We run a joint tender for public hospitals, museums and stations. We need an indoor guide robot with touchscreens that leads visitors to where they are going and shows notices on the way.

1. We will take 1,000 robots a year.
2. It drives itself at up to 1 m/s.
3. It is at most 600 x 600 mm in plan, 1,650 mm high and 95 kg. It passes an 800 mm opening and can turn round within that width.
4. It has two 27 inch portrait touchscreens, one for people ahead and one for people following. For wheelchair users, all of the touch area lies between 500 and 1,300 mm above the floor.
5. Visitors can speak to it, and can see from across a hall which way it faces.
6. It climbs 1:12 ramps and crosses 10 mm door sills.
7. It has an emergency stop to ISO 13850. It stops from 1 m/s within 0.5 m, also down the ramp, and holds there without power.
8. It sees a bag 150 mm high in its path. At 0.1 m/s it stops at a touch of 15 N anywhere round its foot.
9. It stands on a 10 degree tilt. Nothing breaks under a 200 N push near its top or a 300 N knock at its foot.
10. It works for nine hours at a mean draw of 140 W.
11. It recharges unattended within six hours at our existing docks. These press two sprung contacts, 20 N each, on plates of 54 x 11 mm at the centre of its front, 74 and 98 mm above the floor. They give 10 A at up to 29.0 V.
12. Staff can push it away when its battery is flat.
13. Battery plugs and fuses can be reached without taking off a screen. A drive wheel can be changed with the screens in place.
14. Rooms reach 35 °C.

**Design reasoning**

**A foot that turns in its own width**

The 800 mm turning width settles the plan. With the drive wheels 180 mm behind the centre of a 510 mm foot, the front edge sweeps a circle of more than 870 mm, which is too wide. With the axle in the middle, the corners of a rounded square sweep about 560 mm. So I put two drive wheels on the centre line and four swivel casters round them.

At the 95 kg limit a 1:12 ramp pulls back with 95 x 9.81 / 12 = 78 N. On 160 mm wheels that is 3.1 N m each. A geared motor in line with the wheel would run inward past its arm, whose inner face is only 124 mm from the centre line, and I want that space for the motor drivers. A gearless hub motor fits inside the wheel: 5.5 N m rated, 12 N m peak, 120 rpm at 1 m/s.

Wheels fixed between casters would hang in the air. When the front casters stand on a 10 mm sill, the middle of the base rises 5 mm. Each wheel therefore sits on a sprung trailing arm, milled from 6061, with 13 mm of droop and 9.5 mm of bump. The springs and the wheels' own weight put about half the robot's weight, 400 N, on the tyres. The pivot is 98 mm ahead of the axle and 46 mm above the floor, so a driving force F adds 46/98 = 0.47 F to the tyre load, and braking takes the same away.

Static axle bending is modest. With 400 N on one tyre, 46 mm outside the arm, the hollow 16 mm seat sees 400 x 46 / 387 mm³ = 48 MPa, where C45 steel yields near 300 MPa. Fatigue at the keyseat and the step, under the nut's preload, is still to be worked out. An 8 mm square steel bar ties the two arms. It lets both wheels rise together but resists heeling, with about 20 N for each millimetre that one wheel stands higher.

The casters stand at 130 mm across and 176 mm along, as far out as they can swing inside the bumper. The base plate is 8 mm steel, which also keeps weight low.

**Energy and the dock**

Nine hours at 140 W is 1,260 Wh. Lead-acid at 35 Wh/kg would weigh 36 kg and take the robot past 95 kg. Two lithium-ion packs of 25 Ah would hold 1,250 Wh, just too little. I use two of 28 Ah, which hold 1,400 Wh and weigh 10.6 kg. They lie side by side on a 5 mm steel deck just above the wheels. Each has an ideal diode each way, so neither pack feeds the other. The dock's own voltage pulls in the charging relay, so a flat robot charges too. A 4 mm aluminium stay on the front caster bridge backs the contacts, so the dock does not push on the skin alone.

**Two screens on a slim column**

The screens stand back to back, leaning 4.2 degrees. A central mast would take the place where the computers belong. I use two 30 x 60 aluminium profiles at the screens' edges instead, which leaves 296 mm between them for a plate that carries the computers, converters and router. Folded steel brackets on the profiles hold both screens and both shells, and a dowel sets the height of each.

A 200 N push at 1,434 mm gives 200 x 1.112 = 222 N m at the profiles' feet, or 111 N m each. On a section modulus of about 8.7 cm³ that is 13 MPa. The joint is harder: two M8 end screws 30 mm apart would see 111 / 0.03 = 3.7 kN. So gussets with feet 160 mm long share the moment. In the top plate, a notch to let the photo camera past would leave 9 mm beside one fan's opening. The camera sits high enough to clear the plate when its panel drops off the hooks, so the edge is whole and keeps 18 mm.

The head carries a 9.2 inch face and four microphones, which shows where the front is. It does not pan. The robot turns on the spot anyway, and a fixed head can hang its chin in front of the shoulders. Two steel posts and a yoke carry it. Two 70 mm fans draw air up past the electronics and out round the neck.

**Skins and sheet at a thousand a year**

The shells, skirts and black panels are large and few, so I thermoform them from 3 mm PC-ABS and rout the openings. That asks for draft, round rims and no undercuts, so hooks, laps and lugs become small mouldings bonded on behind. Those repay a mould. Apart from the profiles, the frame is laser-cut and folded sheet.

**Seeing, touching, stopping**

A lidar on the head would miss luggage. Mine looks out of a 28 mm slot round the front skirt, 180 mm up, over about 230 degrees. A 150 mm bag is below that plane, so ten range sensors sit at 97 mm and a tilted depth camera watches the floor from 0.43 m ahead. A second camera looks level.

The bumper ring floats on guides between four soft springs of about 1 N/mm. Halfway through its 3 mm travel a flag breaks a light beam. Straight ahead the springs ask for 2 x 1 x 1.5 = 3 N. A 5 mm foam cushion covers the ring.

With a stop button on the rear only, people in front would have to reach round. So each black panel has one, and the two are wired in series. Either opens two relays in the drive supply and drops a spring-applied 7 N m brake on each wheel. Together they give 14 / 0.08 = 175 N at the floor. A held button behind a screwed cover lifts the brakes for pushing, and a jack beside it takes a 24 V booster when the packs are dead.

**Leads, assembly, service**

Motor leads loop to the arms and enter through the hollow axles. Power and data climb the plate between the profiles. The build goes upward: base, bumper, wheel modules, casters, deck, packs, column, electronics, screens, shells, skirts, head, panels. Four screws free the rear skirt and bare the pack plugs. The fuses are behind a window under the rear black panel. With skirts, bumper, hanger, spring and twist bar off and the pivot pin out, a wheel leaves sideways with its brake and arm.

**What holds and what does not**

- Size and mass: met, at 510 x 510 x 1,500 mm and about 80 kg. Door and turning: met, at 560 mm swept.
- Speed and ramp: met. The motors' rated 137 N stands against 65 N at 80 kg, and 1 m/s takes about 1.1 x 12.5 = 14 V of the packs' 21 V or more.
- Touch area: met, 600 to 1,200 mm. Voice and facing: to be tested.
- Sills: to be tested forwards. The front casters ask for about 170 N, with some 480 N on the tyres. Missed in reverse: it would need about 290 N from tyres then carrying about 260 N. So the robot turns and crosses forwards; backing off a sill stays open, and asks for larger casters. From rest at the edge each drive wheel needs about 330 N x 39 mm = 13 N m, over its 12 N m peak, and a friction of 0.55: arms or motors must be reworked before the test.
- Stopping: 0.23 m on the level and 0.37 m down the ramp, plus the brakes' closing time, for which the ramp leaves about 0.08 s, as the robot gains speed until they grip. This needs a friction of 0.55, so it is to be tested on polished floors. Holding without power: met, 175 N against 65 N. ISO 13850: to be tested, with a button in front and one behind.
- Bag and touch: to be tested. The ring bends, so the flanks need more force than the front.
- Tilt: to be tested. With the centre of mass estimated at 445 mm, the casters alone hold to 14 degrees sideways and 20 fore and aft, but the uphill ones go light near 7 degrees sideways and 10 fore and aft, and it may rock on its springs.
- 200 N push: missed standing free; the frame is to be tested. Standing free, the robot tips first, at an estimated 70 N: the price of a small foot with half its weight on sprung wheels. It could fall on someone: foot and casters must spread to the allowed 600 mm, with ballast to 95 kg, brakes and arm springs stronger to match, and screens and head 100 mm lower, as far as the touch area allows. Even then 200 N asks for 200 x 1,334 / (95 x 9.81) = 286 mm from centre to support, where casters inside that foot reach about 220 mm fore and aft and 155 mm sideways, so the buyers must hear before release that it can still tip.
- 300 N knock: to be tested on the plastic ring.
- Nine hours: not yet shown. At a mean of 140 W it runs 2 x 28 x 25 / 140 = 10 h at best with new packs, where 25 Ah packs would give 8.9 h. The docks stop at 29.0 V, short of the full 29.4 V, which eats into that spare tenth: if their charge gives under 1,260 Wh, the packs must grow. Screens, computers, router, fans and lifted brakes draw about 160 W at full rating, so the mean itself depends on dimming and pauses, and is to be tested. The packs are replaced once a full charge gives less than 1,260 Wh.
- Charging: to be tested. The plates match the docks in size and place. With the robot switched off it takes 56 Ah / 10 A = 5.6 h, plus the slower end of the charge. Left on, it may draw only 0.7 A, about 17 W, to be full in six hours. So screens and computers sleep at the dock, and the standby draw is to be tested.
- Pushing when flat: met with a booster, from which the two 15 W brakes draw 1.3 A through a 3 A fuse. Service access: met.
- 35 °C rooms: to be tested.

The wider foot with its ballast, stronger brakes and springs, the larger casters and reworked arms or motors for sills, and the lower screens and head, are not in the model that follows. Release waits for three steps:

1. Redraw foot, drive and column, then pull at the head until it tips, and give the buyers the figure.
2. Try each stop button by itself, on the level and down the ramp.
3. Time the packs at work until they are flat, then time their charge.

design.py (build123d, millimetres) builds the pieces and their assembly, and ends with product, the parts list, where each made piece names the folder of its shop programs. Its other words: bodies: what moves as one, the first standing still; joins: how the copies of a body hold; joints: a tree, each at 0 in the pose drawn; stops: copies that meet at the end of a range; rolls: how it runs on the floor; springs: their two ends; cables: drawn only; order: each copy with the way it comes from, and how far; show: about six seconds of the product at work; along: threaded on before the wire is fixed; yearly: how many are made in a year; spec: the ratings, loads, sizes and flows of such a product; drives: what moves each axis. Part 1 of 5:

FILE: design.py
"""Indoor guide robot with two touchscreens. x across, y rearward, z up; the origin is on the floor between the drive wheels."""

import math
from bisect import bisect
from functools import cache

from build123d import *


# ---------------------------------------------------------------- sizes: skin
WALL = 3
SEAM = 0.6
FULLNESS = 2.95  # the plan is a rounded square: 2 would be a circle
SIDE_DRAFT, CROWN_DRAFT = 2.6, 1.5
HULL = [  # height, half width, half depth
    (50, 251, 251), (130, 250, 250), (195, 248, 248), (260, 240, 241), (320, 232, 233), (380, 226, 226), (450, 223, 220), (600, 220, 212),
    (900, 215, 200), (1180, 210, 192), (1230, 207, 188), (1265, 199, 180), (1295, 177, 163), (1316, 144, 137), (1327, 104, 104), (1333, 45, 48)]
SKIRT_LEVELS = range(50, 351, 30)
COLUMN_LEVELS = [300, 320, 350, *range(380, 1141, 40), 1170, 1195, 1215, 1235, 1255, 1272, 1287, 1300, 1310, 1318, 1324, 1328, 1331, 1333]
SKIRT_Z, WAIST_Z = 63, 320
SCREEN_Y, SCREEN_Z, SCREEN_TILT = 87, 900, 4.2
APRON_V, APRON_R, APRON_ANGLE = -371, 185, 46
RIM_R = 5
OPENING_W, OPENING_Z, OPENING_R = 362, (503, 1311), (12, 85)
FUSE_WINDOW, FUSE_WINDOW_Z, FUSE_WINDOW_R = (220, 84), 440, 20  # over the power board, under the rear panel's apron
PANEL_W, PANEL_TOP, PANEL_TOP_R = 394, 422, 105
PANEL_FOOT_V, PANEL_FOOT_ARCS = -381, ((300, 15), (88, 65))
VIEW_W, VIEW_H, VIEW_R, VIEW_BEVEL = 338, 600, 14, 1.5  # a 27 inch 16:9 panel shows 336 x 598
GRILLE_W, GRILLE_H, GRILLE_R, GRILLE_V = 330, 31, 9, -368
CAMERA_WINDOW, COVER, BROW_V, BROW_R = (118, 50), (130, 62), (380, 373), 14
EYE, EYE_PITCH = (86, 21), 24
COVER_SCREW_AT, COVER_DEPTH = (45, 19), 5
PHOTO_AT, PHOTO_SIZE = (-110, 373), (34, 18)  # it clears the top plate as the panel drops off its hooks
STOP_AT, FRONT_STOP_AT, STOP_HOLE = (128, 369), (110, 370), 22.5  # the front one passes between a fan's screws as its panel comes off
ROCKER_AT, ROCKER_HOLE = (-135, 373), (19.2, 12.9)
SLOT_Z, SLOT_H, SLOT_END_Y = 180, 28, -54
LAMP_W, LAMP_H, LAMP_Z = 164, 28, 178
CONTACT_W, CONTACT_H, CONTACT_Z = 54, 11, (74, 98)
RANGER_Z, RANGER_X, RANGER_HOLE = 97, (50, 138, 195, 232, 244), 7
SLIT_W, SLIT_H, FRONT_SLIT_Z, REAR_SLIT_Z = 30, 3, 345, 258
SIDE_SCREW_Y, SIDE_SCREW_Z = 10, (110, 298)
CORNER_SCREW_X, CORNER_SCREW_Z = 183, 342
LEDGE_X, LEDGE_V, LEDGE_T = 188, (-270, -130, 130, 270), 3.05  # the formed sheet runs a little thick there
MAGNET_D, MAGNET_HOLE, MAGNET_V = 8, 8.6, (115, 200, 285)
HOOK_AT, HOOK_W, HOOK_FOOT, HOOK_NECK, HOOK_TONGUE, HOOK_T, HOOK_PLAY = (80, 410), 20, 18, 4, 6, 2.5, 0.6  # the tongue lies behind the opening's top edge
LAP_W, LAP_T, SIDE_LAP_Z, WAIST_LAP_H, WAIST_NOTCH = 28, 2.5, (330, 1190), 14, 30  # strips behind the seams
NECK_W, NECK_D, NECK_VENT = 150, 56, 11  # the cooling air leaves ahead of the neck and behind it, under the head
NOTCH_SPAN, NOTCH_D, NOTCH_Z = 103, 63, 1343
BOND = 0.1  # glue line
THIN = 2  # wall of the small mouldings
PILOT, SMALL_PILOT = 2.3, 1.8  # for 2.9 and 2.2 thread-forming screws
PANE_LAP, PANE_FLANGE = 3, 1.5
TRIM_DEPTH, TRIM_LEAD, TRIM_LAP, TRIM_SLIT = 20, 4, 6, (18, 3)
TRIM_SLITS = [side * u for u in (*range(4, 45, 8), *range(76, 149, 8)) for side in (1, -1)]
TRIM_SCREW = 158  # at the bottom of the sound slot
SPEAKER, SPEAKER_EARS, SPEAKER_BOSS = (100, 32, 24), 60, 8
LAMP_BACK, LAMP_SEAT_Y, LAMP_BOSS = 230, 246.6, 9.5
LENS_W, LENS_H, LENS_S, LENS_EAR, LENS_BOSS = 135, 27, 160, 10, 7
LUG_Y, LUG_H, LUG_INSET, LUG_FALL = (-32, 20), 22, 7, 0.2
HOLDER_SIZE, HOLDER_INSET, HOLDER_DEPTH, HOLDER_WALL, HOLDER_PAD, RANGER_SNOUT = (20, 16), 3.4, 6, 1.5, (11, 0.25), 6.6
DOCK_SIZE, DOCK_WALL, CONTACT_T, CONTACT_BACK, CONTACT_PITCH, CONTACT_TAP = (70, 44), 2.5, 8, 7, 36, 4.5
STAY, STAY_FINGER, STAY_ROOT, STAY_HOLES = (64, 162), 10, 24, (18, 174)  # the contacts' stay: its width, and where it begins ahead of the axle
TERMINAL, TERMINAL_BARREL, TERMINAL_WINDOW, WAVE_WASHER = (3.2, 7, 0.8), (6.5, 4.5, 9), (20, 9), (3.2, 7, 0.5)  # the barrel's offset, outside and length
BUMPER_A, BUMPER_Z, BUMPER_R, BUMPER_DRAFT = 255, (24.2, 60), 9, 1.5  # it slides 3 below the skirt
CUSHION_T, CUSHION_Z = 5, 28  # skinned foam on the hard ring
BUMPER_OPEN, BUMPER_LUG, FRONT_TONGUE, BUMPER_TRAVEL, BUMPER_SWING = 232, (60, 30), 79, 3, 0.51  # mm fore and aft, degrees about the rear guide
GUIDE_AT, REAR_GUIDE, GUIDE_D, GUIDE_PLAY, GUIDE_HOLE, GUIDE_HEAD, GUIDE_H = (201, 133), (28, 221), 10, 0.4, 19, 26, (3.5, 6)
FLAG, FLAG_BEAM, SWITCH, SWITCH_SLOT, SWITCH_Z = (2, 3, 13), 13, (18, 7, 18), 12, 36  # the beam passes between two flags, and one breaks it at half the travel
BUMPER_SPRING, BUMPER_SPRING_Z = (10, 1, 27), 50  # outside, wire, fitted length: softer than the ring that it centres
SEAT_RIB, SEAT_CHEEK, SEAT_TOP, SEAT_DRAFT = 2.2, (6.4, 3), 56, 0.7  # a spring bears on a rib, between two cheeks that stay clear of the switch in a knock
SPLICE_X, SPLICE_Y, SPLICE_BOSS, SPLICE, SPLICE_HOLE = 236, (12, 40), 8, (12, 92), 3.1  # two screws to each half, in close holes, so that the ring can't hinge there
TRAY_Z, TRAY_WALL, TRAY_A, TRAY_APEX, TRAY_ANGLE, TRAY_DRAFT = 166, 2.5, (245, 243.5), -146, 22, 1.5
TRAY_TAB, TRAY_EARS = (16, 40), ((40, -116), (-40, -116), (231, -36), (-231, -36))
EAR_SLEEVE, EAR_FLANGE, EAR_PLAY = (4.5, 6), (11, 1), 1.2  # steel sleeves bear the screws, and the play round them takes up the liner's shrinkage

# ---------------------------------------------------------------- sizes: head
HEAD_AT, HEAD_TILT, HEAD_TAPER, HEAD_FULLNESS, HEAD_WALL = (0, -96, 1415), 15, 5, 5, 2.5
BEZEL_ROWS = [(0, 129, 83, -85), (-4, 130.8, 87.5, -92.5), (-10, 131.7, 90.5, -97.5), (-17.6, 132, 92, -100)]  # depth, half width, top, bottom
HEAD_ROWS = [(-18, 132, 92, -100), (-62, 130.8, 90.4, -82), (-106, 129, 87.6, -61), (-150, 126.5, 84, -46), (-194, 123, 79, -35)]
HEAD_FLOOR, HEAD_ARCH_Y, HEAD_ARCH_R, HEAD_EDGE_R = 1346, -28, 85, 4
HEAD_BACK = (84, 4, 32)  # y at the floor, lean, radius to the floor
HEAD_SLIT, HEAD_SLIT_AT = (48, 3), (72, -150)
VISOR, VISOR_CROWN, VISOR_BEVEL = (126.5, 80, -80), 1.5, 7
GATE_ROOM = 0.3  # the pane's lower edge stands back from the bezel, clear of its gate's vestige
FACE_VIEW, FACE_V = (206, 117), -5  # a 9.2 inch 16:9 panel shows 204 x 115
FACE_LCD, FACE_DRIVER, FACE_HOLES, GASKET_T = (216, 128, 6), (90, 50, 10), (60, 36), 1.2
BEZEL_PLATE, HEAD_PLATE, BEZEL_BOSSES = 4.2, 11, ((118, -30), (-118, -30), (70, 67), (-70, 67))
HEAD_FOOT, HEAD_WING, HEAD_HOLES = (130, 24), ((123, -48), (124, -22), (84, 74), (50, 80)), (50, 12)
LIP, LIP_FROM, REBATE = (1.5, 3), -55, (1.3, 3)  # the bezel's lip lies in the shell's rebate: inset and length
MICROPHONES, MICROPHONE_V, MICROPHONE_U, MICROPHONE_PORT = (70, 16, 6), 69, (-27, -9, 9, 27), (1.5, 4)  # the port in the face and in the gasket
NECK_R, NECK_DRAFT, NECK_BORE = 9, 0.6, 24
COLLAR_Z, YOKE_HALF, YOKE_PLAY, YOKE_Z, YOKE_NOTCH, YOKE_HOLES = 1308, 24.5, 0.3, 1287, 96, (56, 1296)

# ---------------------------------------------------------------- sizes: running gear
WHEEL_D, WHEEL_X, TYRE_T, TYRE_R = 160, (178, 222), 6, 5
ARM_X, ARM_T, ARM_H = 139, 30, 32
ARM_NOSE, ARM_KNEE, ARM_SEAT = -64, 44, -48  # ahead of the axle
ARM_PIVOT, PIVOT_Z = 98, 46  # far ahead and low, so that driving and braking change the tyre's load by under half their force
ARM_DROOP, ARM_BUMP = 7.5, 5.75  # degrees to the buffers: 13 down and 9.5 up at the wheel
PIN_D, BUSH_SEAT, BUSH = 12, 14, (0.02, 12, 20, 1)  # ISO 3547 flanged bush in an H7 seat: its oversize, length, flange and flange's thickness
CLEVIS_GAP, CLEVIS_CHEEK, CLEVIS_FLOOR, CLEVIS_L, CLEVIS_TOP, CLEVIS_FEET, CLEVIS_HOLES = 32.2, 6, 5, 36, 60, 36, (29.5, 9)
CLEVIS_STOCK, CLEVIS_DOWEL, PILLAR_DOWEL = 0.5, (5, 12), (4, 6)  # both cheeks are milled inside and outside
DOWEL_SLOT = (5.8, 5.03)  # one dowel places the clevis; the other lies in a slot that points at the first, and only aims it
ARM_SPRING, BUFFER, POST = (28, 3), (15, 20, 8), (15, 71)
TWIST_T, TWIST_PAD, TWIST_R, TWIST_AT, TWIST_HOLES, TWIST_TAP = 8, 24, 5, 22, 8, 14  # a square bar from arm to arm, just behind their pivots: 21 N for each mm that one wheel stands higher
SPRING_CAP, SPRING_CAP_HOLES = (36, 58), 22  # its long screws, threaded to the head, draw the spring down and let it go
AXLE_SEAT, AXLE_THREAD, AXLE_BORE, AXLE_COLLAR, AXLE_END = 16, 14, 7, 26, -41
AXLE_SLEEVE, SLEEVE_FLANGE = 25, (32, 3)  # the nut clamps arm, sleeve and cover bearing against the collar
KEY, KEYWAY_DEPTH, ARM_KEY, STATOR_KEY = 5, 2.3, (-15, 20), (49.5, 10)  # DIN 6885 A 5 x 5: middle and length
INNER_BEARING, OUTER_BEARING, SEAL = (20, 42, 12, 27), (17, 35, 10, 22.8), (AXLE_SLEEVE, 35, 7)  # 6004 and 6003: bore, outside, width, inner ring
RING_FIT, SLIP_FIT, END_FLOAT = 0.015, 0.02, 0.3  # M7 for the turning rings, g6 for the standing ones; the hub's bearing floats on the axle
LEAD_BUSH, CARRIER_WAY = (5.8, 10, 3.7), 27  # bore, length, and how far from the axis it begins in the cross hole; where the phases pass the carrier
COVER_W, INNER_W, CARRIER_W, OUTER_W, STACK_W = (20, 24, 27), 23, (44, 55), 56, (35, 57)  # along the axle, from the arm
BRAKE, BRAKE_BORE, BRAKE_DISC, BRAKE_HEX, BRAKE_HOLES, BRAKE_TAP = (94, 18), 49, (76, 12, 16), (41, 8), 36, 11  # the disc's outside and span; the hexagon's flats and start
HUB_BORE, HUB_WALL, HUB_CAP, HUB_PCD, HUB_SCREWS, HUB_TAP = 128, 4, 70, 136, 6, 8
STATOR_D, STATOR_BORE, STATOR_TEETH, AIR_GAP, ENCODER = 114, 72, 27, 0.6, (50, 58, 4)
CASTER_AT, CASTER_D, CASTER_W, CASTER_TRAIL, CASTER_H, CASTER_PLATE, CASTER_HOLES, CASTER_WELL = (130, 176), 60, 22, 15, 78, 60, 22, 96  # as far out as the bumper lets them swing

# ---------------------------------------------------------------- sizes: frame
LIGHT, MEDIUM, HEAVY = 2, 3, 4  # sheet thicknesses
BASE_A, BASE_Z, BASE_T, WHEEL_WELL = 230, 24, 8, (152, 156)
BRIDGE_Y, BRIDGE_T, BRIDGE_HALF, BRIDGE_FEET, BRIDGE_LEGS, BRIDGE_HOLES, BRIDGE_EAR = 163, 6, 33, 59, (44, 72), (58, 52), (84, 164)
BRIDGE_HORN = (171, 213)  # it stands 2 behind the skirt's corner, and takes a kick
RISER_X, RISER_PITCH = 58, 15
RIB_L, RIB_FLANGE, RIB_AT, RIB_HOLES, RIB_WINDOW = 144, 25, (98, 77.5), (16.5, 40, 60), (70, 110)
DECK_A, DECK_Z, DECK_T, DECK_WINDOW = 241, 197, 5, (164, 116)  # the motor drivers come out through the window
TAB_W, TAB_REACH, HANGER, HANGER_HOLES = 16, 10, (40, 214), (223, 11)  # the hanger's width, and where its flange begins
BATTERY, BATTERY_X, PAD, STRAP_Y, STRAP_W, STRAP_FEET, STRAP_HOLE = (100, 300, 100), 50.1, (196, 30, 6), 122, 30, 134, 123
SIDE_PAD, PAD_GAP = (80, 20, 6), 4  # the sponge pads are squeezed by a third, and take up the packs' tolerance
CHOCK, CHOCK_HOLES = (120, 20, 26), (45, 168)  # length, foot, height
ARCH_X, ARCH_L, ARCH_SPAN, ARCH_RISE, ARCH_FLANGE, ARCH_FOOT = 173.5, 248, 158, 85, 29, (156, 102)
UPPER_A, UPPER_Z, UPPER_R = 221, 318, 5
PILLAR, PILLAR_X, PILLAR_TOP, PILLAR_CORE, PILLAR_TAP = (30, 60), 163, 1230, 6.8, 24  # 30 x 60 profile with 8 mm slots
T_SLOT = ((4.1, 0), (4.1, 2.2), (8.25, 2.2), (8.25, 5), (4, 9))  # half width, depth
GUSSET_L, GUSSET_TOP, GUSSET_FOOT, GUSSET_HOLES, GUSSET_Z = 160, 440, 205, (193, 60), 420
TOP_PLATE, TOP_T, POST_W, POST_TOP, POST_FOOT, POST_HOLES = (392, 118), 5, 126, 1320, 50, (54, 41)
BRACKET_V, BRACKET_L, BRACKET_EDGE, BRACKET_NUTS, DISPLAY_HOLES = (-200, 200), 190, 194, 50, (15, 50)
PANEL_BRACKET, PANEL_BRACKET_NUTS = (60, 150), 20  # length, and where its flanges end
CAMERA_BRACKET, SERVICE_BRACKET = (64, 32), (102, 32, 400)  # the upper part's width, where the foot turns up or ends, and the top
SPINE_Z, SPINE_PLAY, SPINE_FLANGE, SPINE_NUTS, SPINE_PULL = (350, 1180), 1.5, (150, 176), (380, 765, 1150), 4  # the flanges stand on the deck, and their holes are slots
SPINE_SLOT, SPINE_SLOTS = (200, 26), (565, 750, 935)
SPINE_WINDOW, SPINE_WINDOW_Z = (150, 100), 1110  # one behind each computer, and one at the top
RISER_HALF, RISER_FEET, RISER_Y = 40, 70, (-214, -136)
STOP_BRACKET, STOP_BRACKET_HOLES, END_BRACKET, FLANK_BRACKET = (32, 24, 33), (9, 16), 208, (204, 98)

# ---------------------------------------------------------------- sizes: electrics
DISPLAY, DISPLAY_GLASS, DISPLAY_GAP, DISPLAY_FOAM, DISPLAY_STRIP = (355, 622, 24), 6, 1, 1.5, 4  # 0.5 a side to the brackets, whose webs spring in; the foam is soft and open-celled, 4 kPa
LIDAR, LIDAR_Y, LIDAR_Z, LIDAR_DOME, LIDAR_TOP, LIDAR_HOLES = (62, 62, 45), -180, 117, 56, 193, 23
DEPTH_CAMERA, CAMERA_Z, CAMERA_HOLES = (90, 25, 25), 1294, 22.5
FLOOR_CAMERA, FLOOR_LENS, FLOOR_TILT = (80, 16, 12), (370, -2.2), 35  # it sees from 6 to 64 degrees below level: the floor from 0.43 m ahead of the bumper
COMPUTER, CONVERTER, ROUTER, EAR, EAR_T = (180, 140, 42), (100, 62, 26), (110, 80, 26), 7, 2
NAVIGATOR_Z, INTERFACE_Z, ROUTER_Z, CONVERTER_AT, CONTROL_Z = 660, 843, 1005, (70, 412), 490
FAN, FAN_AT, FAN_HOLES = (70, 10), (103, -8), 30.75  # they draw the air up past screens and computers, and through the top plate
GUARD_T, GUARD_GAP, GUARD_RINGS = 1.5, 2.5, range(7, 32, 4)  # no lead on the top plate is thin enough to pass
USB_SHELL, USB_BODY, USB_WAY, FLOOR_PORT = (8.25, 2.4, 6.5), (12, 6.5, 20), (14, 8), 4.5  # USB Type-C: a plug's shell and its largest overmould; the floor camera's port, from its back
NECK_SOCKET, NECK_SOCKET_EARS, NECK_SOCKET_X, NECK_SOCKET_HOLES = (14, 9, 20), (32, 6), 55, 12
RELEASE_AT, RELEASE_HOLE, RELEASE_L, RELEASE_TRAVEL, JACK_HOLE, JACK_L = (14, 378), 16.2, 24, 2, 8.2, 13  # the button, and opposite it the socket for a 24 V booster
REAR_RANGER, REAR_RANGER_INSET, DATA_PORT = (36, 12, 8), 3.2, (-24, 30)  # a pack's data socket, from its main one
BOARD_T, SPACER, BOARD_EDGE, BOARD_SPAN = 1.6, 10, 5, 120
POWER_BOARD, POWER_Y, CONTROL_BOARD, DRIVER_BOARD, DRIVER_X, LIGHT_BOARD, LIGHT_HOLES = (170, 110), 108, (160, 90), (70, 96), 38, (120, 20), 54
POWER_SOCKETS = {"left battery": (BATTERY_X, 46), "right battery": (-BATTERY_X, 46), "dock": (-16, 43), "left drive": (-20, -38), "right drive": (-62, -38), "19 V": (66, -38), "12 V": (50, -38),
                 "switch": (30, -22), "stop": (4, -20), "control": (22, -38), "left brake": (-36, 4), "right brake": (-48, 4), "release": (-8, -8), "service": (5, -8),
                 "left data": (34, 49), "right data": (-34, 49), "front stop": (78, -8)}
CONTROL_SOCKETS = {"12 V": (-56, 36), "computer": (18, 36), "power board": (50, 36), "drives": (72, 12), "rangers": (72, -12), "rear ranger": (-24, 36), "fan 1": (-72, -6), "fan 2": (-72, -22), "light 1": (-62, -36), "light 2": (-48, -36),
                   "light 3": (-34, -36), "bumper 1": (-16, -36), "bumper 2": (16, -36), "floor 1": (36, -36), "floor 2": (56, -36)}
LIGHT_SOCKET = (0, 3)
DRIVER_SOCKETS, PHASE_PITCH, PHASE_PLUG_H = {"supply": (-27, 30), "motor": (0, 40), "encoder": (0, -42), "bus in": (18, -42), "bus out": (-18, -42)}, 5.08, 10
FLOOR_SENSOR, FLOOR_AT, FLOOR_HOLES, FLOOR_WINDOW = (18, 14, 14), (48, -163), 18, (26, 22)  # it hangs through the steel, which would screen the tape
PORT_H, PORT_OUT, COMPUTER_PORTS, CONVERTER_PORTS, ROUTER_PORTS = 12, 4, (-70, -42, -14, 14, 42, 70), (-30, 0, 30), (-35, 0, 35)
SCREEN_BOX, SCREEN_RECESS = (150, 110, 130), 10
BATTERY_WAY, UPPER_WINDOW, TOP_WAY, CAMERA_WAY = (150, 26), (150, 90), (76, 26), 14
BATTERY_WAY_Y, WAY_R, EDGING_T, EDGING_LEG = 188, 10, 0.8, 3
POST_BUSH, POST_BUSH_Z = (10, 18, 1.5), 1275  # bore, flange and flange's thickness
SADDLE, SADDLE_T, SADDLE_X, SADDLE_Z = (38, 6, 27), 1.5, 123, (545, 700, 850, 1005, 1168)
ANTENNA_AT, STOP_TRAVEL, STOP_LEGEND = (152, -40), 4, 44
DECK_WAYS, DECK_WAY, UPPER_WAYS, UPPER_WAY = (143, -22), (26, 72), (124, 40), (36, 56)

CLEAR = {3: 3.4, 4: 4.5, 5: 5.5, 6: 6.6, 8: 9}  # ISO 273 clearance holes
CLINCH = {3: (4.2, 6.3, 1.5), 4: (5.4, 7.9, 2), 5: (6.4, 8.7, 2)}  # self-clinching nuts: hole, body, height
SINK_D = {3: 6.8, 5: 11.3}  # for ISO 10642
LOCK_WASHER = {3: (3.2, 5.5, 0.45), 4: (4.3, 7, 0.5), 5: (5.3, 9, 0.6), 6: (6.4, 10, 0.7), 8: (8.4, 13, 0.8)}  # serrated safety washers, series S, as pressed flat: bore, outside, thickness
SIDES = (1, -1)
LOW = (Align.CENTER, Align.CENTER, Align.MIN)
HIGH = (Align.CENTER, Align.CENTER, Align.MAX)
HALF_TURN = Rot(0, 0, 180)
BOTH = (Location(), HALF_TURN)
FACE = Plane((0, -SCREEN_Y, SCREEN_Z), (1, 0, 0), Vector(0, -1, 0).rotate(Axis.X, -SCREEN_TILT))  # the front screen's plane: u across, v up


# ---------------------------------------------------------------- shapes that several pieces share
def sin(angle):
    return math.sin(math.radians(angle))


def cos(angle):
    return math.cos(math.radians(angle))


def tan(angle):
    return math.tan(math.radians(angle))


def girth(z):
    """Half width and half depth of the hull at a height, on a curve through its rows that never overshoots them."""
    k = min(max(bisect([row[0] for row in HULL], z) - 1, 0), len(HULL) - 2)
    step = HULL[k + 1][0] - HULL[k][0]
    t, sizes = (z - HULL[k][0]) / step, []
    for i in (1, 2):
        rates = [(b[i] - a[i]) / (b[0] - a[0]) for a, b in zip(HULL, HULL[1:])]
        slopes = [rates[0], *(2 * p * q / (p + q) for p, q in zip(rates, rates[1:])), rates[-1]]
        sizes.append((1 + 2 * t) * (1 - t) ** 2 * HULL[k][i] + t * t * (3 - 2 * t) * HULL[k + 1][i] + t * (1 - t) * step * ((1 - t) * slopes[k] - t * slopes[k + 1]))
    return sizes


def half_ring(z, a, b, inset=0, past=0, fall=0):
    """The front half of a rounded square, inset all round, closed across y = past, and falling away from the seam."""
    def spot(angle):
        reach = (abs(cos(angle)) ** FULLNESS + abs(sin(angle)) ** FULLNESS) ** (-1 / FULLNESS)
        y = past - (b + past) * reach * sin(angle)
        return Vector((a + y * tan(SIDE_DRAFT)) * reach * cos(angle), y, z)

    points = [spot(angle) + (spot(angle + 0.1) - spot(angle - 0.1)).normalized().cross(Vector(0, 0, inset)) for angle in range(0, 181, 10)]
    points[0], points[-1] = spot(0) - (inset, 0, 0), spot(180) + (inset, 0, 0)
    ways = [Vector(-sin(SIDE_DRAFT), side * cos(SIDE_DRAFT), 0) * (b - inset) * math.radians(10) for side in (-1, 1)]
    points, ways = ([Vector(v.X, v.Y, v.Z + v.Y * tan(fall)) for v in row] for row in (points, ways))
    arch = Edge.make_spline(points, ways, parameters=list(range(len(points))), scale=False)
    return Face(Wire([arch, Edge.make_line(points[-1], points[0])]))


@cache
def hull(upper, inset=0):
    """The front half of the skirt's or the column's form, inset below the skin. A room runs past the seam."""
    rings = []
    for z in COLUMN_LEVELS if upper else SKIRT_LEVELS:
        (a, b), (a_over, b_over) = girth(z), girth(z + 0.01)
        lean = math.degrees(math.atan((a + b - a_over - b_over) / 0.02))
        rings.append(half_ring(z - inset * sin(lean), a, b, inset * cos(lean), past=0.5 * (inset > 0), fall=CROWN_DRAFT * sin(lean) * (z > SCREEN_Z)))
    with BuildPart() as form:
        loft(rings)
    return form.part


@cache
def behind_face(offset):
    """All that lies behind the screen's plane and its apron, in the screen's coordinates."""
    with BuildPart() as room:
        with BuildSketch(Plane.YZ):
            with BuildLine():
                flat = Line((500, offset), (APRON_V, offset))
                sweep = JernArc(flat @ 1, flat % 1, APRON_R - offset, -APRON_ANGLE)
                apron = PolarLine(sweep @ 1, 260, direction=sweep % 1)
                Polyline(apron @ 1, (-900, (apron @ 1).Y), (-900, -250), (500, -250), flat @ 0)
            make_face()
        extrude(amount=300, both=True)
    return room.part


@cache
def column_form(inset=0, rim_r=RIM_R):
    """The column's front half: the hull, sliced by the screen's plane, with a round rim."""
    with BuildPart() as form:
        add(hull(True, inset))
        add(FACE * behind_face(-inset), mode=Mode.INTERSECT)
        rim = [edge for edge in form.edges() if edge.geom_type == GeomType.BSPLINE and edge.bounding_box().max.Y < -50 and edge.center().Z > WAIST_Z]
        fillet(rim, rim_r - inset)
    return form.part


def on_skin(upper, x, z, inset=0):
    """The plane that touches the front half at x and z: its y runs up and its z points outward."""
    point, normal = min(hull(upper, inset).solid().find_intersection_points(Axis((x, 0, z), (0, -1, 0))), key=lambda hit: hit[0].Y)
    return Plane(point, Vector(0, 0, 1).cross(normal), normal)


def on_side(side, z, inset=0):
    """The plane that touches the skirt's seam at a side screw, on the front half."""
    run = girth(z)[0] - girth(z + 1)[0]
    normal = Vector(side, 0, run).normalized()
    return Plane(Vector(side * girth(z)[0], -SIDE_SCREW_Y, z) - normal * inset, (0, side, 0), normal)


def holes(places, d, depth=12):
    """Holes into the faces that the places look out of."""
    with Locations(*places), Locations((0, 0, 0.5)):
        Cylinder(d / 2, depth + 0.5, align=HIGH, mode=Mode.SUBTRACT)


def sunk(places, depth=6, d=3):
    """Countersunk holes for ISO 10642."""
    with Locations(*places), Locations((0, 0, 1)):
        CounterSinkHole(CLEAR[d] / 2, SINK_D[d] / 2 + 1, depth + 1, 90)


def corners(u, v, z=0):
    return [Pos(i * u, j * v, z) for j in SIDES for i in SIDES]


def pair(u, v=0, z=0):
    return [Pos(side * u, v, z) for side in SIDES]


def at(sites, places):
    return [site * place for site in sites for place in places]


def strip(points, t, r):
    """The section of a sheet bent along its middle line, with inside radius r."""
    line = [Vector(point) for point in points]
    normals = [Vector(0, 0, 1).cross(b - a).normalized() for a, b in zip(line, line[1:])]
    mitres = [(m + n) * (t / 2 / (1 + m.dot(n))) for m, n in zip(normals[:1] + normals, normals + normals[-1:])]
    with BuildSketch() as section:
        Polygon(*[p - m for p, m in zip(line, mitres)], *[p + m for p, m in zip(line, mitres)][::-1], align=None)
        for point, mitre, before, after in zip(line[1:], mitres[1:], normals, normals[1:]):
            inward = math.copysign(1, before.cross(after).Z)
            for side, radius in ((inward, r), (-inward, r + t)):
                fillet(section.vertices().sort_by_distance(point + mitre * side)[0], radius)
    return section.sketch


def hat(half_top, height, half_feet, t):
    """The section of a bridge that stands on z = 0, by its inside half width and height."""
    half = [(half_top + t / 2, height + t / 2), (half_top + t / 2, t / 2), (half_feet, t / 2)]
    return strip([(-x, z) for x, z in half[::-1]] + half, t, t)


def round_square(a):
    """A plate's outline that follows the hull: four long arcs and four corners."""
    side_r, corner_r = 3 * a, 0.7 * a
    tip = (math.sqrt(2 * side_r ** 2 - (side_r - a) ** 2) - (side_r - a)) / 2
    with BuildSketch() as outline:
        with BuildLine():
            for turn in range(0, 360, 90):
                ThreePointArc(*(Vector(point).rotate(Axis.Z, turn) for point in ((tip, -tip), (a, 0), (tip, tip))))
        make_face()
        fillet(outline.vertices(), corner_r)
    return outline.sketch


def turned(profile):
    """The half section of a round piece about z, from points (radius, z)."""
    with BuildSketch(Plane.XZ) as section:
        Polygon(*profile, align=None)
    return section.sketch


def sleeve(inner, outer, z0, z1):
    return turned([(inner / 2, z0), (outer / 2, z0), (outer / 2, z1), (inner / 2, z1)])


# ---------------------------------------------------------------- where pieces and screws sit
RANGERS = [on_skin(False, side * x, RANGER_Z).location for x in RANGER_X for side in SIDES]
LEDGE_SCREWS = [FACE.location * Pos(side * LEDGE_X, v) for v in LEDGE_V for side in SIDES]
SIDE_SINK = SIDE_SCREW_Y * tan(SIDE_DRAFT) + 0.2  # the skin falls away from the seam
SIDE_SCREWS = [on_side(side, z, SIDE_SINK).location for z in SIDE_SCREW_Z for side in SIDES]
CORNER_SCREWS = [on_skin(True, side * CORNER_SCREW_X, CORNER_SCREW_Z).location for side in SIDES]

FLIP = Rot(180, 0, 0)
AXLE_Z, DECK_TOP, UPPER_TOP, TOP_Z = WHEEL_D / 2, DECK_Z + DECK_T, UPPER_Z + HEAVY, PILLAR_TOP + TOP_T
PILLAR_OUT, PILLAR_IN, SLOT_Y = PILLAR_X + PILLAR[0] / 2, PILLAR_X - PILLAR[0] / 2, PILLAR[1] / 4
HEAD = Plane(HEAD_AT, (1, 0, 0), Vector(0, -1, 0).rotate(Axis.X, -HEAD_TILT))
FACES = [turn * FACE.location for turn in BOTH]

SPEAKER_SEAT = Pos(0, GRILLE_V, -TRIM_DEPTH - THIN) * FLIP
TRIM_SCREWS = pair(TRIM_SCREW, GRILLE_V, -TRIM_DEPTH)
HOOKS = pair(*HOOK_AT)
SERVICE_SCREWS = pair(*COVER_SCREW_AT, WALL)
SERVICE_SEAT = Pos(0, BROW_V[1])
RELEASE_SEAT, JACK_SEAT = pair(*RELEASE_AT, -COVER_DEPTH)
LAMP_SEAT = Plane((0, -LAMP_SEAT_Y, LAMP_Z), (1, 0, 0), (0, 1, 0)).location
LENS_SEATS = [Pos(0, TRAY_APEX, TRAY_Z) * Rot(0, 0, side * TRAY_ANGLE) * Rot(-90 - TRAY_DRAFT, 0, 0) * Pos(side * LENS_S, -LENS_H / 2 - 3, TRAY_WALL + BOND) for side in SIDES]
LIGHT_SEATS = [*at(LENS_SEATS, [Pos(0, 0, LENS_BOSS + BOARD_T) * FLIP]), HALF_TURN * LAMP_SEAT * Pos(0, 0, LAMP_BOSS + BOARD_T) * FLIP]
TRAY_SCREWS = [Pos(x, y, DECK_Z - TRAY_WALL) * FLIP for x, y in TRAY_EARS]
LUGS = [Pos(0, SIDE_SCREW_Y, 0) * on_side(side, z).location * Rot(0, 0, 90 - 90 * side) for z in SIDE_SCREW_Z for side in SIDES]
DOCK = on_skin(False, 0, sum(CONTACT_Z) / 2).location
CONTACT_SEATS = [Pos(0, z - sum(CONTACT_Z) / 2, -CONTACT_BACK) for z in CONTACT_Z]
CONTACT_SCREWS = at(pair(CONTACT_PITCH / 2, 0, -DOCK_WALL), [FLIP])
CONTACT_TAPS = at([*pair(CONTACT_PITCH / 2), Location()], [FLIP])
TERMINALS = [DOCK * seat * turn * FLIP for seat, turn in zip(CONTACT_SEATS, BOTH)]
REAR_RANGER_SEAT = HALF_TURN * on_skin(False, 0, REAR_SLIT_Z).location

FACE_SEAT = HEAD.location * Pos(0, FACE_V, -HEAD_PLATE)
FACE_SCREWS = at(corners(*FACE_HOLES, -LIGHT), [FLIP])
MICROPHONE_SEAT = HEAD.location * Pos(0, MICROPHONE_V, -HEAD_PLATE)
MICROPHONE_PORTS = [Pos(u, MICROPHONE_V, VISOR_CROWN) for u in MICROPHONE_U]
BEZEL_SCREWS = [Pos(u, v, -HEAD_PLATE - LIGHT) * FLIP for u, v in BEZEL_BOSSES]
YOKE_TOP = HEAD_FLOOR - HEAD_WALL
HEAD_SCREWS = at(corners(*HEAD_HOLES, YOKE_TOP - LIGHT), [FLIP])
NECK_WAY = Pos(0, 0, YOKE_TOP - LIGHT) * FLIP
POST_FACE = Plane.XZ.offset(YOKE_HALF - LIGHT - YOKE_PLAY).location  # the front of the front neck post
YOKE_SCREWS = at([POST_FACE], pair(*YOKE_HOLES, LIGHT + YOKE_PLAY))
CAMERA_SEAT = POST_FACE * Pos(0, CAMERA_Z)
FLOOR_CAMERA_SEAT = FACES[0] * Pos(0, *FLOOR_LENS) * Rot(SCREEN_TILT + FLOOR_TILT, 0, 0) * Pos(0, 0, -FLOOR_CAMERA[2])
CAMERA_SCREWS = at(pair(CAMERA_HOLES, 0, -HEAVY), [FLIP])
FLOOR_CAMERA_SCREWS = at(pair(CAMERA_HOLES, 0, -LIGHT), [FLIP])
FLOOR_CAMERA_PORT = Pos(FLOOR_CAMERA[0] / 2, 0, FLOOR_PORT) * Rot(0, 90, 90)
MICROPHONE_SOCKET = Pos(0, 0, -LIGHT - 2) * FLIP
NECK_SOCKETS = at(pair(NECK_SOCKET_X, 0, PILLAR_TOP), [Rot(0, 0, 90)])
NECK_SOCKET_SCREWS = pair(NECK_SOCKET_HOLES, 0, TOP_T)
USB_PLUGS = [*NECK_SOCKETS, FLOOR_CAMERA_SEAT * FLOOR_CAMERA_PORT, MICROPHONE_SEAT * MICROPHONE_SOCKET]
POST_BUSH_SEATS = at([POST_FACE], pair(RELEASE_AT[0], POST_BUSH_Z))

PIVOT_Y, SPRING_Y, ARM_EYE = -ARM_PIVOT, -ARM_SEAT, Pos(ARM_PIVOT, PIVOT_Z - AXLE_Z)
WHEELS = [Plane((side * (ARM_X + ARM_T / 2), 0, AXLE_Z), (0, -1, 0), (side, 0, 0)).location for side in SIDES]
ARMS = [Plane((side * ARM_X, 0, AXLE_Z), (0, -1, 0), (-1, 0, 0)).location for side in SIDES]
PIVOTS = [Plane((side * ARM_X, PIVOT_Y, PIVOT_Z), (0, -1, 0), (side, 0, 0)).location for side in SIDES]
CLEVISES = pair(ARM_X, PIVOT_Y, BASE_Z)
CLEVIS_SCREWS, CLEVIS_DOWELS = (at(BOTH, [Pos(CLEVIS_HOLES[0], side * CLEVIS_HOLES[1], CLEVIS_FLOOR)]) for side in SIDES)
BRAKE_SCREWS = at(pair(BRAKE_HOLES, 0, -ARM_T), [FLIP])
BUFFER_SEATS = [Pos(ARM_SEAT, side * ARM_H / 2) * Rot(-90 * side, 0, 0) for side in SIDES]
CRANK = math.degrees(math.atan2(AXLE_Z - PIVOT_Z, ARM_PIVOT - ARM_KNEE))
TWIST_SEAT = ARM_EYE * Rot(0, 0, -CRANK) * Pos(-TWIST_AT, ARM_H / 2) * Rot(-90, 0, 0)
TWIST_TAPS = [TWIST_SEAT * Pos(0, side * TWIST_HOLES) for side in SIDES]
TWIST_BAR = Pos(-ARM_X, 0) * ARMS[0] * TWIST_SEAT
COVER_SCREWS = [Rot(0, 0, 360 * k / HUB_SCREWS) * Pos(HUB_PCD / 2, 0, COVER_W[0]) * FLIP for k in range(HUB_SCREWS)]
TYRE_W = [x - ARM_X - ARM_T / 2 for x in WHEEL_X]
CASTERS = corners(*CASTER_AT)
CASTER_SCREWS = at(corners(CASTER_HOLES, CASTER_HOLES, CASTER_H - MEDIUM), [FLIP])
BRIDGE_SCREWS = at([Pos(0, -BRIDGE_Y)], corners(*BRIDGE_HOLES, BASE_Z + BRIDGE_T))
RISER_TOP = CASTER_H + BRIDGE_T
RISER_SCREWS = at([Pos(0, -BRIDGE_Y)], corners(RISER_X, RISER_PITCH, RISER_TOP + MEDIUM))
STAY_SCREWS = pair(STAY_HOLES[0], -STAY_HOLES[1], RISER_TOP + HEAVY)
LIDAR_SEAT = Pos(0, LIDAR_Y, LIDAR_Z)
LIDAR_SCREWS = at(corners(LIDAR_HOLES, LIDAR_HOLES, -MEDIUM), [FLIP])
RIBS = [Rot(0, 0, 90 * k) * Pos(RIB_AT[k % 2], 0) for k in range(4)]
RIB_FOOT_SCREWS = [Pos(-RIB_HOLES[0], side * RIB_HOLES[1], BASE_Z + MEDIUM) for side in SIDES]
RIB_TOP_SCREWS = [Pos(RIB_HOLES[0], side * RIB_HOLES[2], DECK_TOP) for side in SIDES]
GUIDES = [*corners(*GUIDE_AT, BASE_Z), Pos(*REAR_GUIDE, BASE_Z)]
SPLICES = pair(SPLICE_X, 0, BUMPER_Z[0] + WALL + SPLICE_BOSS)
SPLICE_SCREWS = [Pos(0, side * y, LIGHT) for y in SPLICE_Y for side in SIDES]
STOP_BRACKETS = at(BOTH, [Pos(0, -END_BRACKET)]) + [Pos(side * FLANK_BRACKET[0], -FLANK_BRACKET[1]) * Rot(0, 0, 90 * side) for side in SIDES]  # front, rear, left, right
SWITCH_BRACKETS = STOP_BRACKETS[::2]  # the front switch reads fore and aft, the left one across
STOP_FACE = Plane.XZ.location * Pos(0, BUMPER_SPRING_Z)
STOP_FOOT_SCREWS = pair(*STOP_BRACKET_HOLES, BASE_Z + HEAVY)
SPRING_GUIDE = STOP_FACE * Pos(0, 0, -HEAVY) * FLIP
SWITCH_SEAT = Plane.XZ.location * Pos(0, SWITCH_Z)
SWITCH_SCREWS = pair(12.5, 0, EAR_T)
FLOOR_SEATS = pair(*FLOOR_AT, BASE_Z)
FLOOR_SCREWS = pair(FLOOR_HOLES, 0, EAR_T)
POSTS = pair(ARM_X, SPRING_Y, DECK_TOP)
SPRING_CAP_SCREWS = [Pos(0, side * SPRING_CAP_HOLES, HEAVY) for side in SIDES]
HANGERS = at([Pos(0, SIDE_SCREW_Y)], BOTH)
HANGER_SCREWS = [Pos(HANGER_HOLES[0], side * HANGER_HOLES[1], DECK_Z - HEAVY) * FLIP for side in SIDES]
STRAP_SCREWS = pair(STRAP_HOLE, 0, DECK_TOP + MEDIUM)
STRAPS = [Pos(0, side * STRAP_Y) for side in SIDES]
CHOCK_SCREWS = pair(*CHOCK_HOLES, DECK_TOP + LIGHT)
BATTERY_Z = DECK_TOP + PAD_GAP
STRAP_Z = BATTERY_Z + BATTERY[2] + PAD_GAP
STRAP_X, CHOCK_Y = BATTERY_X + BATTERY[0] / 2 + PAD_GAP, BATTERY[1] / 2 + PAD_GAP
STRAP_PADS = at(BOTH, [Pos(STRAP_X, 0, BATTERY_Z + BATTERY[2] / 2) * Rot(0, -90, 0)])
CHOCK_PAD = Pos(0, CHOCK_Y, DECK_TOP + CHOCK[2] - SIDE_PAD[1] / 2) * Rot(90, 0, 0)
ARCH_SCREWS = [Pos(ARCH_FOOT[0], side * ARCH_FOOT[1], DECK_TOP + MEDIUM) for side in SIDES]
GUSSET_SCREWS = [Pos(GUSSET_HOLES[0], side * GUSSET_HOLES[1], UPPER_TOP + MEDIUM) for side in SIDES]
PILLAR_FOOT_SCREWS = at(corners(PILLAR_X, SLOT_Y, UPPER_Z), [FLIP])
PILLAR_TOP_SCREWS = corners(PILLAR_X, SLOT_Y, TOP_Z)
POST_SCREWS = pair(POST_HOLES[0], -POST_HOLES[1], TOP_Z + HEAVY + LIGHT)
OUTWARD = Rot(0, 90, 0)
GUSSET_NUTS = [Pos(PILLAR_OUT, side * SLOT_Y, GUSSET_Z) * OUTWARD for side in SIDES]
BRACKET_Z = [SCREEN_Z + v for v in (*BRACKET_V, GRILLE_V)]  # the lower and upper screen brackets and the panel bracket, each on a dowel
BRACKET_SEATS = [[Pos(PILLAR_OUT, side * SLOT_Y, z + side * pitch) * OUTWARD for side in SIDES] for z, pitch in zip(BRACKET_Z, (BRACKET_NUTS, BRACKET_NUTS, PANEL_BRACKET_NUTS))]
BRACKET_DOWELS = [Pos(PILLAR_OUT, 0, z) * OUTWARD for z in BRACKET_Z]
SPINE_SEATS = [Plane((side * PILLAR_X, PILLAR[1] / 2, z), (0, 0, 1), (0, 1, 0)).location for z in SPINE_NUTS for side in SIDES]
DISPLAY_SCREWS = [Pos(side * (PILLAR_OUT + LIGHT), v + step * DISPLAY_HOLES[1], -DISPLAY_HOLES[0]) * Rot(0, 90 * side, 0) for v in BRACKET_V for step in SIDES for side in SIDES]
FANS = pair(*FAN_AT, TOP_Z)
FAN_SCREWS = corners(FAN_HOLES, FAN_HOLES, FAN[1])
ANTENNAS = pair(*ANTENNA_AT, TOP_Z)


def on_spine(x, z, rear=False):
    """A seat on the front or the rear of the plate between the pillars."""
    return BOTH[rear] * Plane((-x if rear else x, -LIGHT / 2, z), (1, 0, 0), (0, -1, 0)).location


def ears(size):
    return corners(size[0] / 2 + EAR, size[1] / 2 - EAR, EAR_T)


def board_holes(size, z=0):
    """At the corners, and midway along a long board."""
    u, v = size[0] / 2 - BOARD_EDGE, size[1] / 2 - BOARD_EDGE
    return corners(u, v, z) + [Pos(0, side * v, z) for side in SIDES if size[0] > BOARD_SPAN]


NAVIGATOR, INTERFACE, ROUTER_SEAT = on_spine(0, NAVIGATOR_Z, True), on_spine(0, INTERFACE_Z), on_spine(0, ROUTER_Z, True)
CONVERTERS = [on_spine(side * CONVERTER_AT[0], CONVERTER_AT[1], True) for side in SIDES]
UNIT_SCREWS = at([NAVIGATOR, INTERFACE], ears(COMPUTER)) + at([ROUTER_SEAT], ears(ROUTER)) + at(CONVERTERS, ears(CONVERTER))
DRIVERS, POWER, CONTROL = pair(DRIVER_X, 0, BASE_Z + SPACER), Pos(0, POWER_Y, UPPER_TOP + SPACER), on_spine(0, CONTROL_Z) * Pos(0, 0, SPACER)
SPACERS = [at(DRIVERS, board_holes(DRIVER_BOARD, -SPACER)), at([POWER], board_holes(POWER_BOARD, -SPACER)), at([CONTROL], board_holes(CONTROL_BOARD, -SPACER))]
STOP_SEATS = STOP_SEAT, FRONT_STOP_SEAT = FACES[1] * Pos(*STOP_AT, WALL), FACES[0] * Pos(*FRONT_STOP_AT, WALL)

RIB_WAY = Plane((-MEDIUM / 2, 0, (BASE_Z + DECK_Z) / 2), (0, 1, 0), (1, 0, 0)).location
CABLE_WAYS = {  # by its edge strip: each opening's size, its sheet's thickness and its places
    "Rib edging": (RIB_WINDOW, MEDIUM, at(RIBS[:3], [RIB_WAY])), "Deck edging": (DECK_WAY, DECK_T, pair(*DECK_WAYS, DECK_Z)),
    "Side edging": (UPPER_WAY, HEAVY, corners(*UPPER_WAYS, UPPER_Z)), "Middle edging": (UPPER_WINDOW, HEAVY, [Pos(0, 0, UPPER_Z)]), "Rear edging": (BATTERY_WAY, HEAVY, [Pos(0, BATTERY_WAY_Y, UPPER_Z)]),
    "Board plate edging": (SPINE_SLOT, LIGHT, [on_spine(0, z) * Pos(0, 0, -LIGHT) for z in SPINE_SLOTS]),
    "Neck edging": (TOP_WAY, TOP_T, [Pos(0, 0, PILLAR_TOP)])}
SADDLES = [on_spine(side * SADDLE_X, z, rear) for rear in (False, True) for z in SADDLE_Z for side in SIDES if rear or z < SCREEN_Z]
MAGNETS = [Pos(side * LEDGE_X, way * v) for way in SIDES for side in SIDES for v in MAGNET_V]


def behind(places, grip):
    """Where the nuts of screws bear, beyond what they grip."""
    return at(places, [Pos(0, 0, -grip) * FLIP])


LEDGE_NUTS = [behind([place for place in LEDGE_SCREWS if place.position.X > 0 and (place.position.Z > SCREEN_Z) == upper], LEDGE_T + LIGHT) for upper in (False, True)]

# ---------------------------------------------------------------- skin
def column_opening():
    with BuildSketch() as opening:
        with Locations((0, sum(OPENING_Z) / 2)):
            Rectangle(OPENING_W, OPENING_Z[1] - OPENING_Z[0])
        for level, radius in zip((0, -1), OPENING_R):
            fillet(opening.vertices().group_by(Axis.Y)[level], radius)
    return opening.sketch


@cache
def column_shell():
    with BuildPart() as shell:
        add(column_form())
        add(column_form(WALL, RIM_R + 1.5), mode=Mode.SUBTRACT)  # the sheet fills the rim a little
        with Locations((0, -SEAM / 2, WAIST_Z + SEAM / 2)):
            Box(600, 300, 1100, align=(Align.CENTER, Align.MAX, Align.MIN), mode=Mode.INTERSECT)
        extrude(Plane.XZ * column_opening(), amount=200, mode=Mode.SUBTRACT)
        with BuildSketch(Plane.XZ):
            with Locations((0, NOTCH_Z)):
                SlotCenterToCenter(NOTCH_SPAN, NOTCH_D)
        extrude(amount=NECK_D / 2 + NECK_VENT, mode=Mode.SUBTRACT)
        sunk(LEDGE_SCREWS)
        holes(at([FACE.location], MAGNETS), MAGNET_HOLE, WALL + 1)
    return shell.part


def make_front_column_shell():
    with BuildPart() as shell:
        add(column_shell())
        with BuildSketch(Plane.XZ):
            with Locations((0, FRONT_SLIT_Z)):
                SlotOverall(SLIT_W, SLIT_H)
        extrude(amount=300, mode=Mode.SUBTRACT)
    return shell.part


def fuse_window():
    with BuildSketch() as window:
        with Locations((0, FUSE_WINDOW_Z)):
            RectangleRounded(*FUSE_WINDOW, FUSE_WINDOW_R)
    return window.sketch


def make_rear_column_shell():
    with BuildPart() as shell:
        add(column_shell())
        extrude(Plane.XZ * fuse_window(), amount=300, mode=Mode.SUBTRACT)
        sunk(CORNER_SCREWS)
    return shell.part


@cache
def skirt():
    with BuildPart() as shell:
        add(hull(False))
        add(hull(False, WALL), mode=Mode.SUBTRACT)
        with Locations((0, -SEAM / 2, SKIRT_Z)):
            Box(600, 300, WAIST_Z - SEAM / 2 - SKIRT_Z, align=(Align.CENTER, Align.MAX, Align.MIN), mode=Mode.INTERSECT)
    return shell.part


def make_front_skirt():
    with BuildPart() as shell:
        add(skirt())
        with BuildSketch(Plane.YZ):  # the lidar's slot
            with Locations((SLOT_END_Y - 150, SLOT_Z)):
                SlotOverall(300, SLOT_H)
        extrude(amount=300, both=True, mode=Mode.SUBTRACT)
        with BuildSketch(Plane.XZ):
            with Locations(*[(0, z) for z in CONTACT_Z]):
                SlotOverall(CONTACT_W + SEAM, CONTACT_H + SEAM)
        extrude(amount=300, mode=Mode.SUBTRACT)
        holes(RANGERS, RANGER_HOLE, 2 * WALL)
    return shell.part


def make_rear_skirt():
    with BuildPart() as shell:
        add(skirt())
        with BuildSketch(Plane.XZ):
            with Locations((0, LAMP_Z)):
                SlotOverall(LAMP_W, LAMP_H)
            with Locations((0, REAR_SLIT_Z)):
                SlotOverall(SLIT_W, SLIT_H)
        extrude(amount=300, mode=Mode.SUBTRACT)
        sunk(SIDE_SCREWS)
    return shell.part


def side_seam_band(inset, depth, width, past=0):
    """A band behind the column's side seam that follows the skin, from an inset inward."""
    heights = range(SIDE_LAP_Z[0] - 40, SIDE_LAP_Z[1] + 41, 20)
    with BuildPart() as band:
        with BuildSketch(Plane.XZ):
            with BuildLine():
                outer, inner = (Spline(*[(girth(z)[0] - under, z) for z in heights]) for under in (inset, inset + depth))
                Line(outer @ 0, inner @ 0)
                Line(outer @ 1, inner @ 1)
            make_face()
            with Locations((0, sum(SIDE_LAP_Z) / 2)):
                Rectangle(600, SIDE_LAP_Z[1] - SIDE_LAP_Z[0] + 2 * past, mode=Mode.INTERSECT)
        extrude(amount=width / 2 / cos(SIDE_DRAFT), dir=(-sin(SIDE_DRAFT), cos(SIDE_DRAFT), 0))
        mirror(about=Plane.XZ)
    return band.part


def make_side_lap():
    return side_seam_band(WALL + BOND, LAP_T, LAP_W)


def make_waist_lap():
    """Hangs from a column shell, so that the skirt draws off it."""
    with BuildPart() as lap:
        add(hull(False, WALL + BOND))
        add(hull(False, WALL + BOND + LAP_T), mode=Mode.SUBTRACT)
        with Locations((0, -SEAM, WAIST_Z)):
            Box(600, 300, WAIST_LAP_H, align=(Align.CENTER, Align.MAX, Align.CENTER), mode=Mode.INTERSECT)
        with BuildSketch(Plane.XZ):  # room for the upper deck's corner tabs
            with Locations(*pair(CORNER_SCREW_X, WAIST_Z - 1)):
                Trapezoid(WAIST_NOTCH, WAIST_LAP_H, 95, align=(Align.CENTER, Align.MIN))
        extrude(amount=300, mode=Mode.SUBTRACT)
    return lap.part


def panel_outline():
    with BuildSketch() as outline:
        with BuildLine():
            top = Line((0, PANEL_TOP), (PANEL_W / 2 - PANEL_TOP_R, PANEL_TOP))
            shoulder = JernArc(top @ 1, top % 1, PANEL_TOP_R, -90)
            edge = Line(shoulder @ 1, (PANEL_W / 2, PANEL_FOOT_V))
            for radius, angle in PANEL_FOOT_ARCS:
                edge = JernArc(edge @ 1, edge % 1, radius, -angle)
            rest = 90 - sum(angle for _, angle in PANEL_FOOT_ARCS)
            JernArc(edge @ 1, edge % 1, (edge @ 1).X / sin(rest), -rest)
            mirror(about=Plane.YZ)
        make_face()
    return outline.sketch


@cache
def panel():
    with BuildPart() as sheet:
        extrude(panel_outline(), amount=200)
        add(behind_face(WALL), mode=Mode.INTERSECT)
        add(behind_face(0), mode=Mode.SUBTRACT)
        with BuildSketch():
            RectangleRounded(VIEW_W, VIEW_H, VIEW_R)
        extrude(amount=WALL, mode=Mode.SUBTRACT)
        chamfer(sheet.edges(Select.LAST).group_by(Axis.Z)[-1], VIEW_BEVEL)
        with BuildSketch():
            with Locations((0, GRILLE_V)):
                RectangleRounded(GRILLE_W, GRILLE_H, GRILLE_R)
        extrude(amount=2 * WALL, mode=Mode.SUBTRACT)
    return sheet.part


def front_openings():
    with BuildSketch() as openings:
        with Locations((0, BROW_V[0])):
            RectangleRounded(*CAMERA_WINDOW, BROW_R)
        with Locations(PHOTO_AT):
            SlotOverall(*PHOTO_SIZE, rotation=90)
        with Locations(FRONT_STOP_AT):
            Circle(STOP_HOLE / 2)
    return openings.sketch


def rear_openings():
    with BuildSketch() as openings:
        with Locations((0, BROW_V[1])):
            RectangleRounded(*COVER, BROW_R)
        with Locations(STOP_AT):
            Circle(STOP_HOLE / 2)  # IEC 60947-5-1, size 22
        with Locations(ROCKER_AT):
            Rectangle(*ROCKER_HOLE, rotation=90)
    return openings.sketch


def make_front_panel():
    with BuildPart() as sheet:
        add(panel())
        extrude(front_openings(), amount=WALL, mode=Mode.SUBTRACT)
    return sheet.part


def make_rear_panel():
    with BuildPart() as sheet:
        add(panel())
        extrude(rear_openings(), amount=WALL, mode=Mode.SUBTRACT)
    return sheet.part


def plug_window(size):
    """A flush pane with a flange that is bonded behind the black panel."""
    with BuildPart() as pane:
        with BuildSketch():
            RectangleRounded(size[0] + 2 * PANE_LAP, size[1] + 2 * PANE_LAP, BROW_R + PANE_LAP)
        extrude(amount=-PANE_FLANGE)
        with BuildSketch():
            RectangleRounded(size[0] - SEAM, size[1] - SEAM, BROW_R - SEAM / 2)
        extrude(amount=WALL, taper=2)
        with BuildSketch(Plane.XY.offset(-PANE_FLANGE)):
            RectangleRounded(size[0] - 2 * THIN, size[1] - 2 * THIN, BROW_R - THIN)
        extrude(amount=PANE_FLANGE + WALL - THIN, taper=2, mode=Mode.SUBTRACT)
    return pane.part


def camera_eyes():
    with BuildPart() as eyes:
        with BuildSketch(Plane.XY.offset(WALL - THIN)):
            with Locations(*[(0, side * EYE_PITCH / 2) for side in SIDES]):
                SlotOverall(*EYE)
        extrude(amount=THIN, taper=-3)
    return eyes.part


def make_camera_window():
    with BuildPart() as pane:
        add(plug_window(CAMERA_WINDOW))
        add(camera_eyes(), mode=Mode.SUBTRACT)
    return pane.part


def make_service_cover():
    """Lies flush in the rear panel, over the brakes' release switch."""
    floor = COVER_DEPTH + WALL - THIN
    with BuildPart() as cover:
        with BuildSketch(Plane.XY.offset(-COVER_DEPTH)):
            RectangleRounded(COVER[0] - SEAM, COVER[1] - SEAM, BROW_R - SEAM / 2)
        extrude(amount=COVER_DEPTH + WALL, taper=1)
        with BuildSketch(Plane.XY.offset(-COVER_DEPTH)):
            RectangleRounded(COVER[0] - SEAM - 2 * THIN, COVER[1] - SEAM - 2 * THIN, BROW_R - THIN)
        extrude(amount=floor, taper=1, mode=Mode.SUBTRACT)
        boss(at(SERVICE_SCREWS, [Pos(0, 0, -THIN) * FLIP]), 7.5, floor, CLEAR[3])
        sunk(SERVICE_SCREWS)
    return cover.part


def make_panel_hook():
    with BuildPart() as hook:
        with BuildSketch(Plane.XY.offset(-WALL - HOOK_PLAY)):
            RectangleRounded(HOOK_W, HOOK_FOOT, 1, align=(Align.CENTER, Align.MAX))
        extrude(amount=WALL + HOOK_PLAY - BOND, taper=2)
        with BuildSketch(Plane.XY.offset(-WALL - HOOK_PLAY)):
            with Locations((0, -HOOK_NECK)):
                RectangleRounded(HOOK_W, HOOK_NECK + HOOK_TONGUE, 1, align=(Align.CENTER, Align.MIN))
        extrude(amount=-HOOK_T, taper=2)
    return hook.part


def boss(places, d, height, pilot, depth=None):
    """Drafted bosses that rise along the places' z, with their pilot holes."""
    with Locations(*places):
        Cone(d / 2 + height * tan(1), d / 2, height, align=LOW)
    holes([place * Pos(0, 0, height) for place in places], pilot, depth or height)


def trim_pocket():
    with BuildPart() as pocket:
        with BuildSketch(Plane.XY.offset(TRIM_LEAD)):
            with Locations((0, GRILLE_V)):
                RectangleRounded(GRILLE_W, GRILLE_H, GRILLE_R)
        extrude(amount=-TRIM_LEAD - TRIM_DEPTH, taper=3)
        with BuildSketch(Plane.XY.offset(-TRIM_DEPTH)):
            with Locations(*[(u, GRILLE_V) for u in TRIM_SLITS]):
                SlotOverall(*TRIM_SLIT, rotation=90)
        extrude(amount=-THIN, taper=3)
    return pocket.part


def make_slot_trim():
    with BuildPart() as trim:
        with BuildSketch():
            with Locations((0, GRILLE_V)):
                RectangleRounded(GRILLE_W + 2 * TRIM_LAP, GRILLE_H + 2 * TRIM_LAP, GRILLE_R + TRIM_LAP)
        extrude(amount=TRIM_LEAD, both=True)
        add(behind_face(-THIN), mode=Mode.SUBTRACT)
        with BuildSketch(Plane.XY.offset(TRIM_LEAD)):
            with Locations((0, GRILLE_V)):
                RectangleRounded(GRILLE_W + 2 * THIN, GRILLE_H + 2 * THIN, GRILLE_R + THIN)
        extrude(amount=-TRIM_LEAD - TRIM_DEPTH - THIN, taper=3)
        add(behind_face(0), mode=Mode.INTERSECT)
        add(trim_pocket(), mode=Mode.SUBTRACT)
        boss(at([SPEAKER_SEAT], pair(SPEAKER_EARS)), 6, SPEAKER_BOSS, PILOT)
        holes(TRIM_SCREWS, CLEAR[4], THIN)
    return trim.part


def lamp_outline(grow):
    with BuildSketch(Plane.XZ.offset(LAMP_BACK)) as outline:
        with Locations((0, LAMP_Z)):
            SlotOverall(LAMP_W + 2 * grow, LAMP_H + 2 * grow)
    return outline.sketch


def lamp_layer(grow, inset):
    with BuildPart() as layer:
        extrude(lamp_outline(grow), amount=30, taper=1)
        add(hull(False, inset), mode=Mode.INTERSECT)
    return layer.part


def make_rear_lens():
    with BuildPart() as lens:
        add(lamp_layer(PANE_LAP + 1, WALL + BOND))
        add(lamp_layer(0, 0))
        add(hull(False, WALL + THIN), mode=Mode.SUBTRACT)
        add(lamp_layer(-THIN, THIN), mode=Mode.SUBTRACT)
        boss(at([LAMP_SEAT], pair(LIGHT_HOLES)), 5, LAMP_BOSS, SMALL_PILOT, 7)
    return lens.part


def make_front_lens():
    with BuildPart() as lens:
        with BuildSketch():
            RectangleRounded(LENS_W - SEAM, LENS_H, 1)
        extrude(amount=-TRAY_WALL, taper=2)
        with BuildSketch():
            with Locations(*pair(LENS_W / 2)):
                RectangleRounded(LENS_EAR, LENS_H - 4, 1)
        extrude(amount=PANE_FLANGE, taper=2)
        boss(pair(LIGHT_HOLES), 5, LENS_BOSS, SMALL_PILOT)
    return lens.part
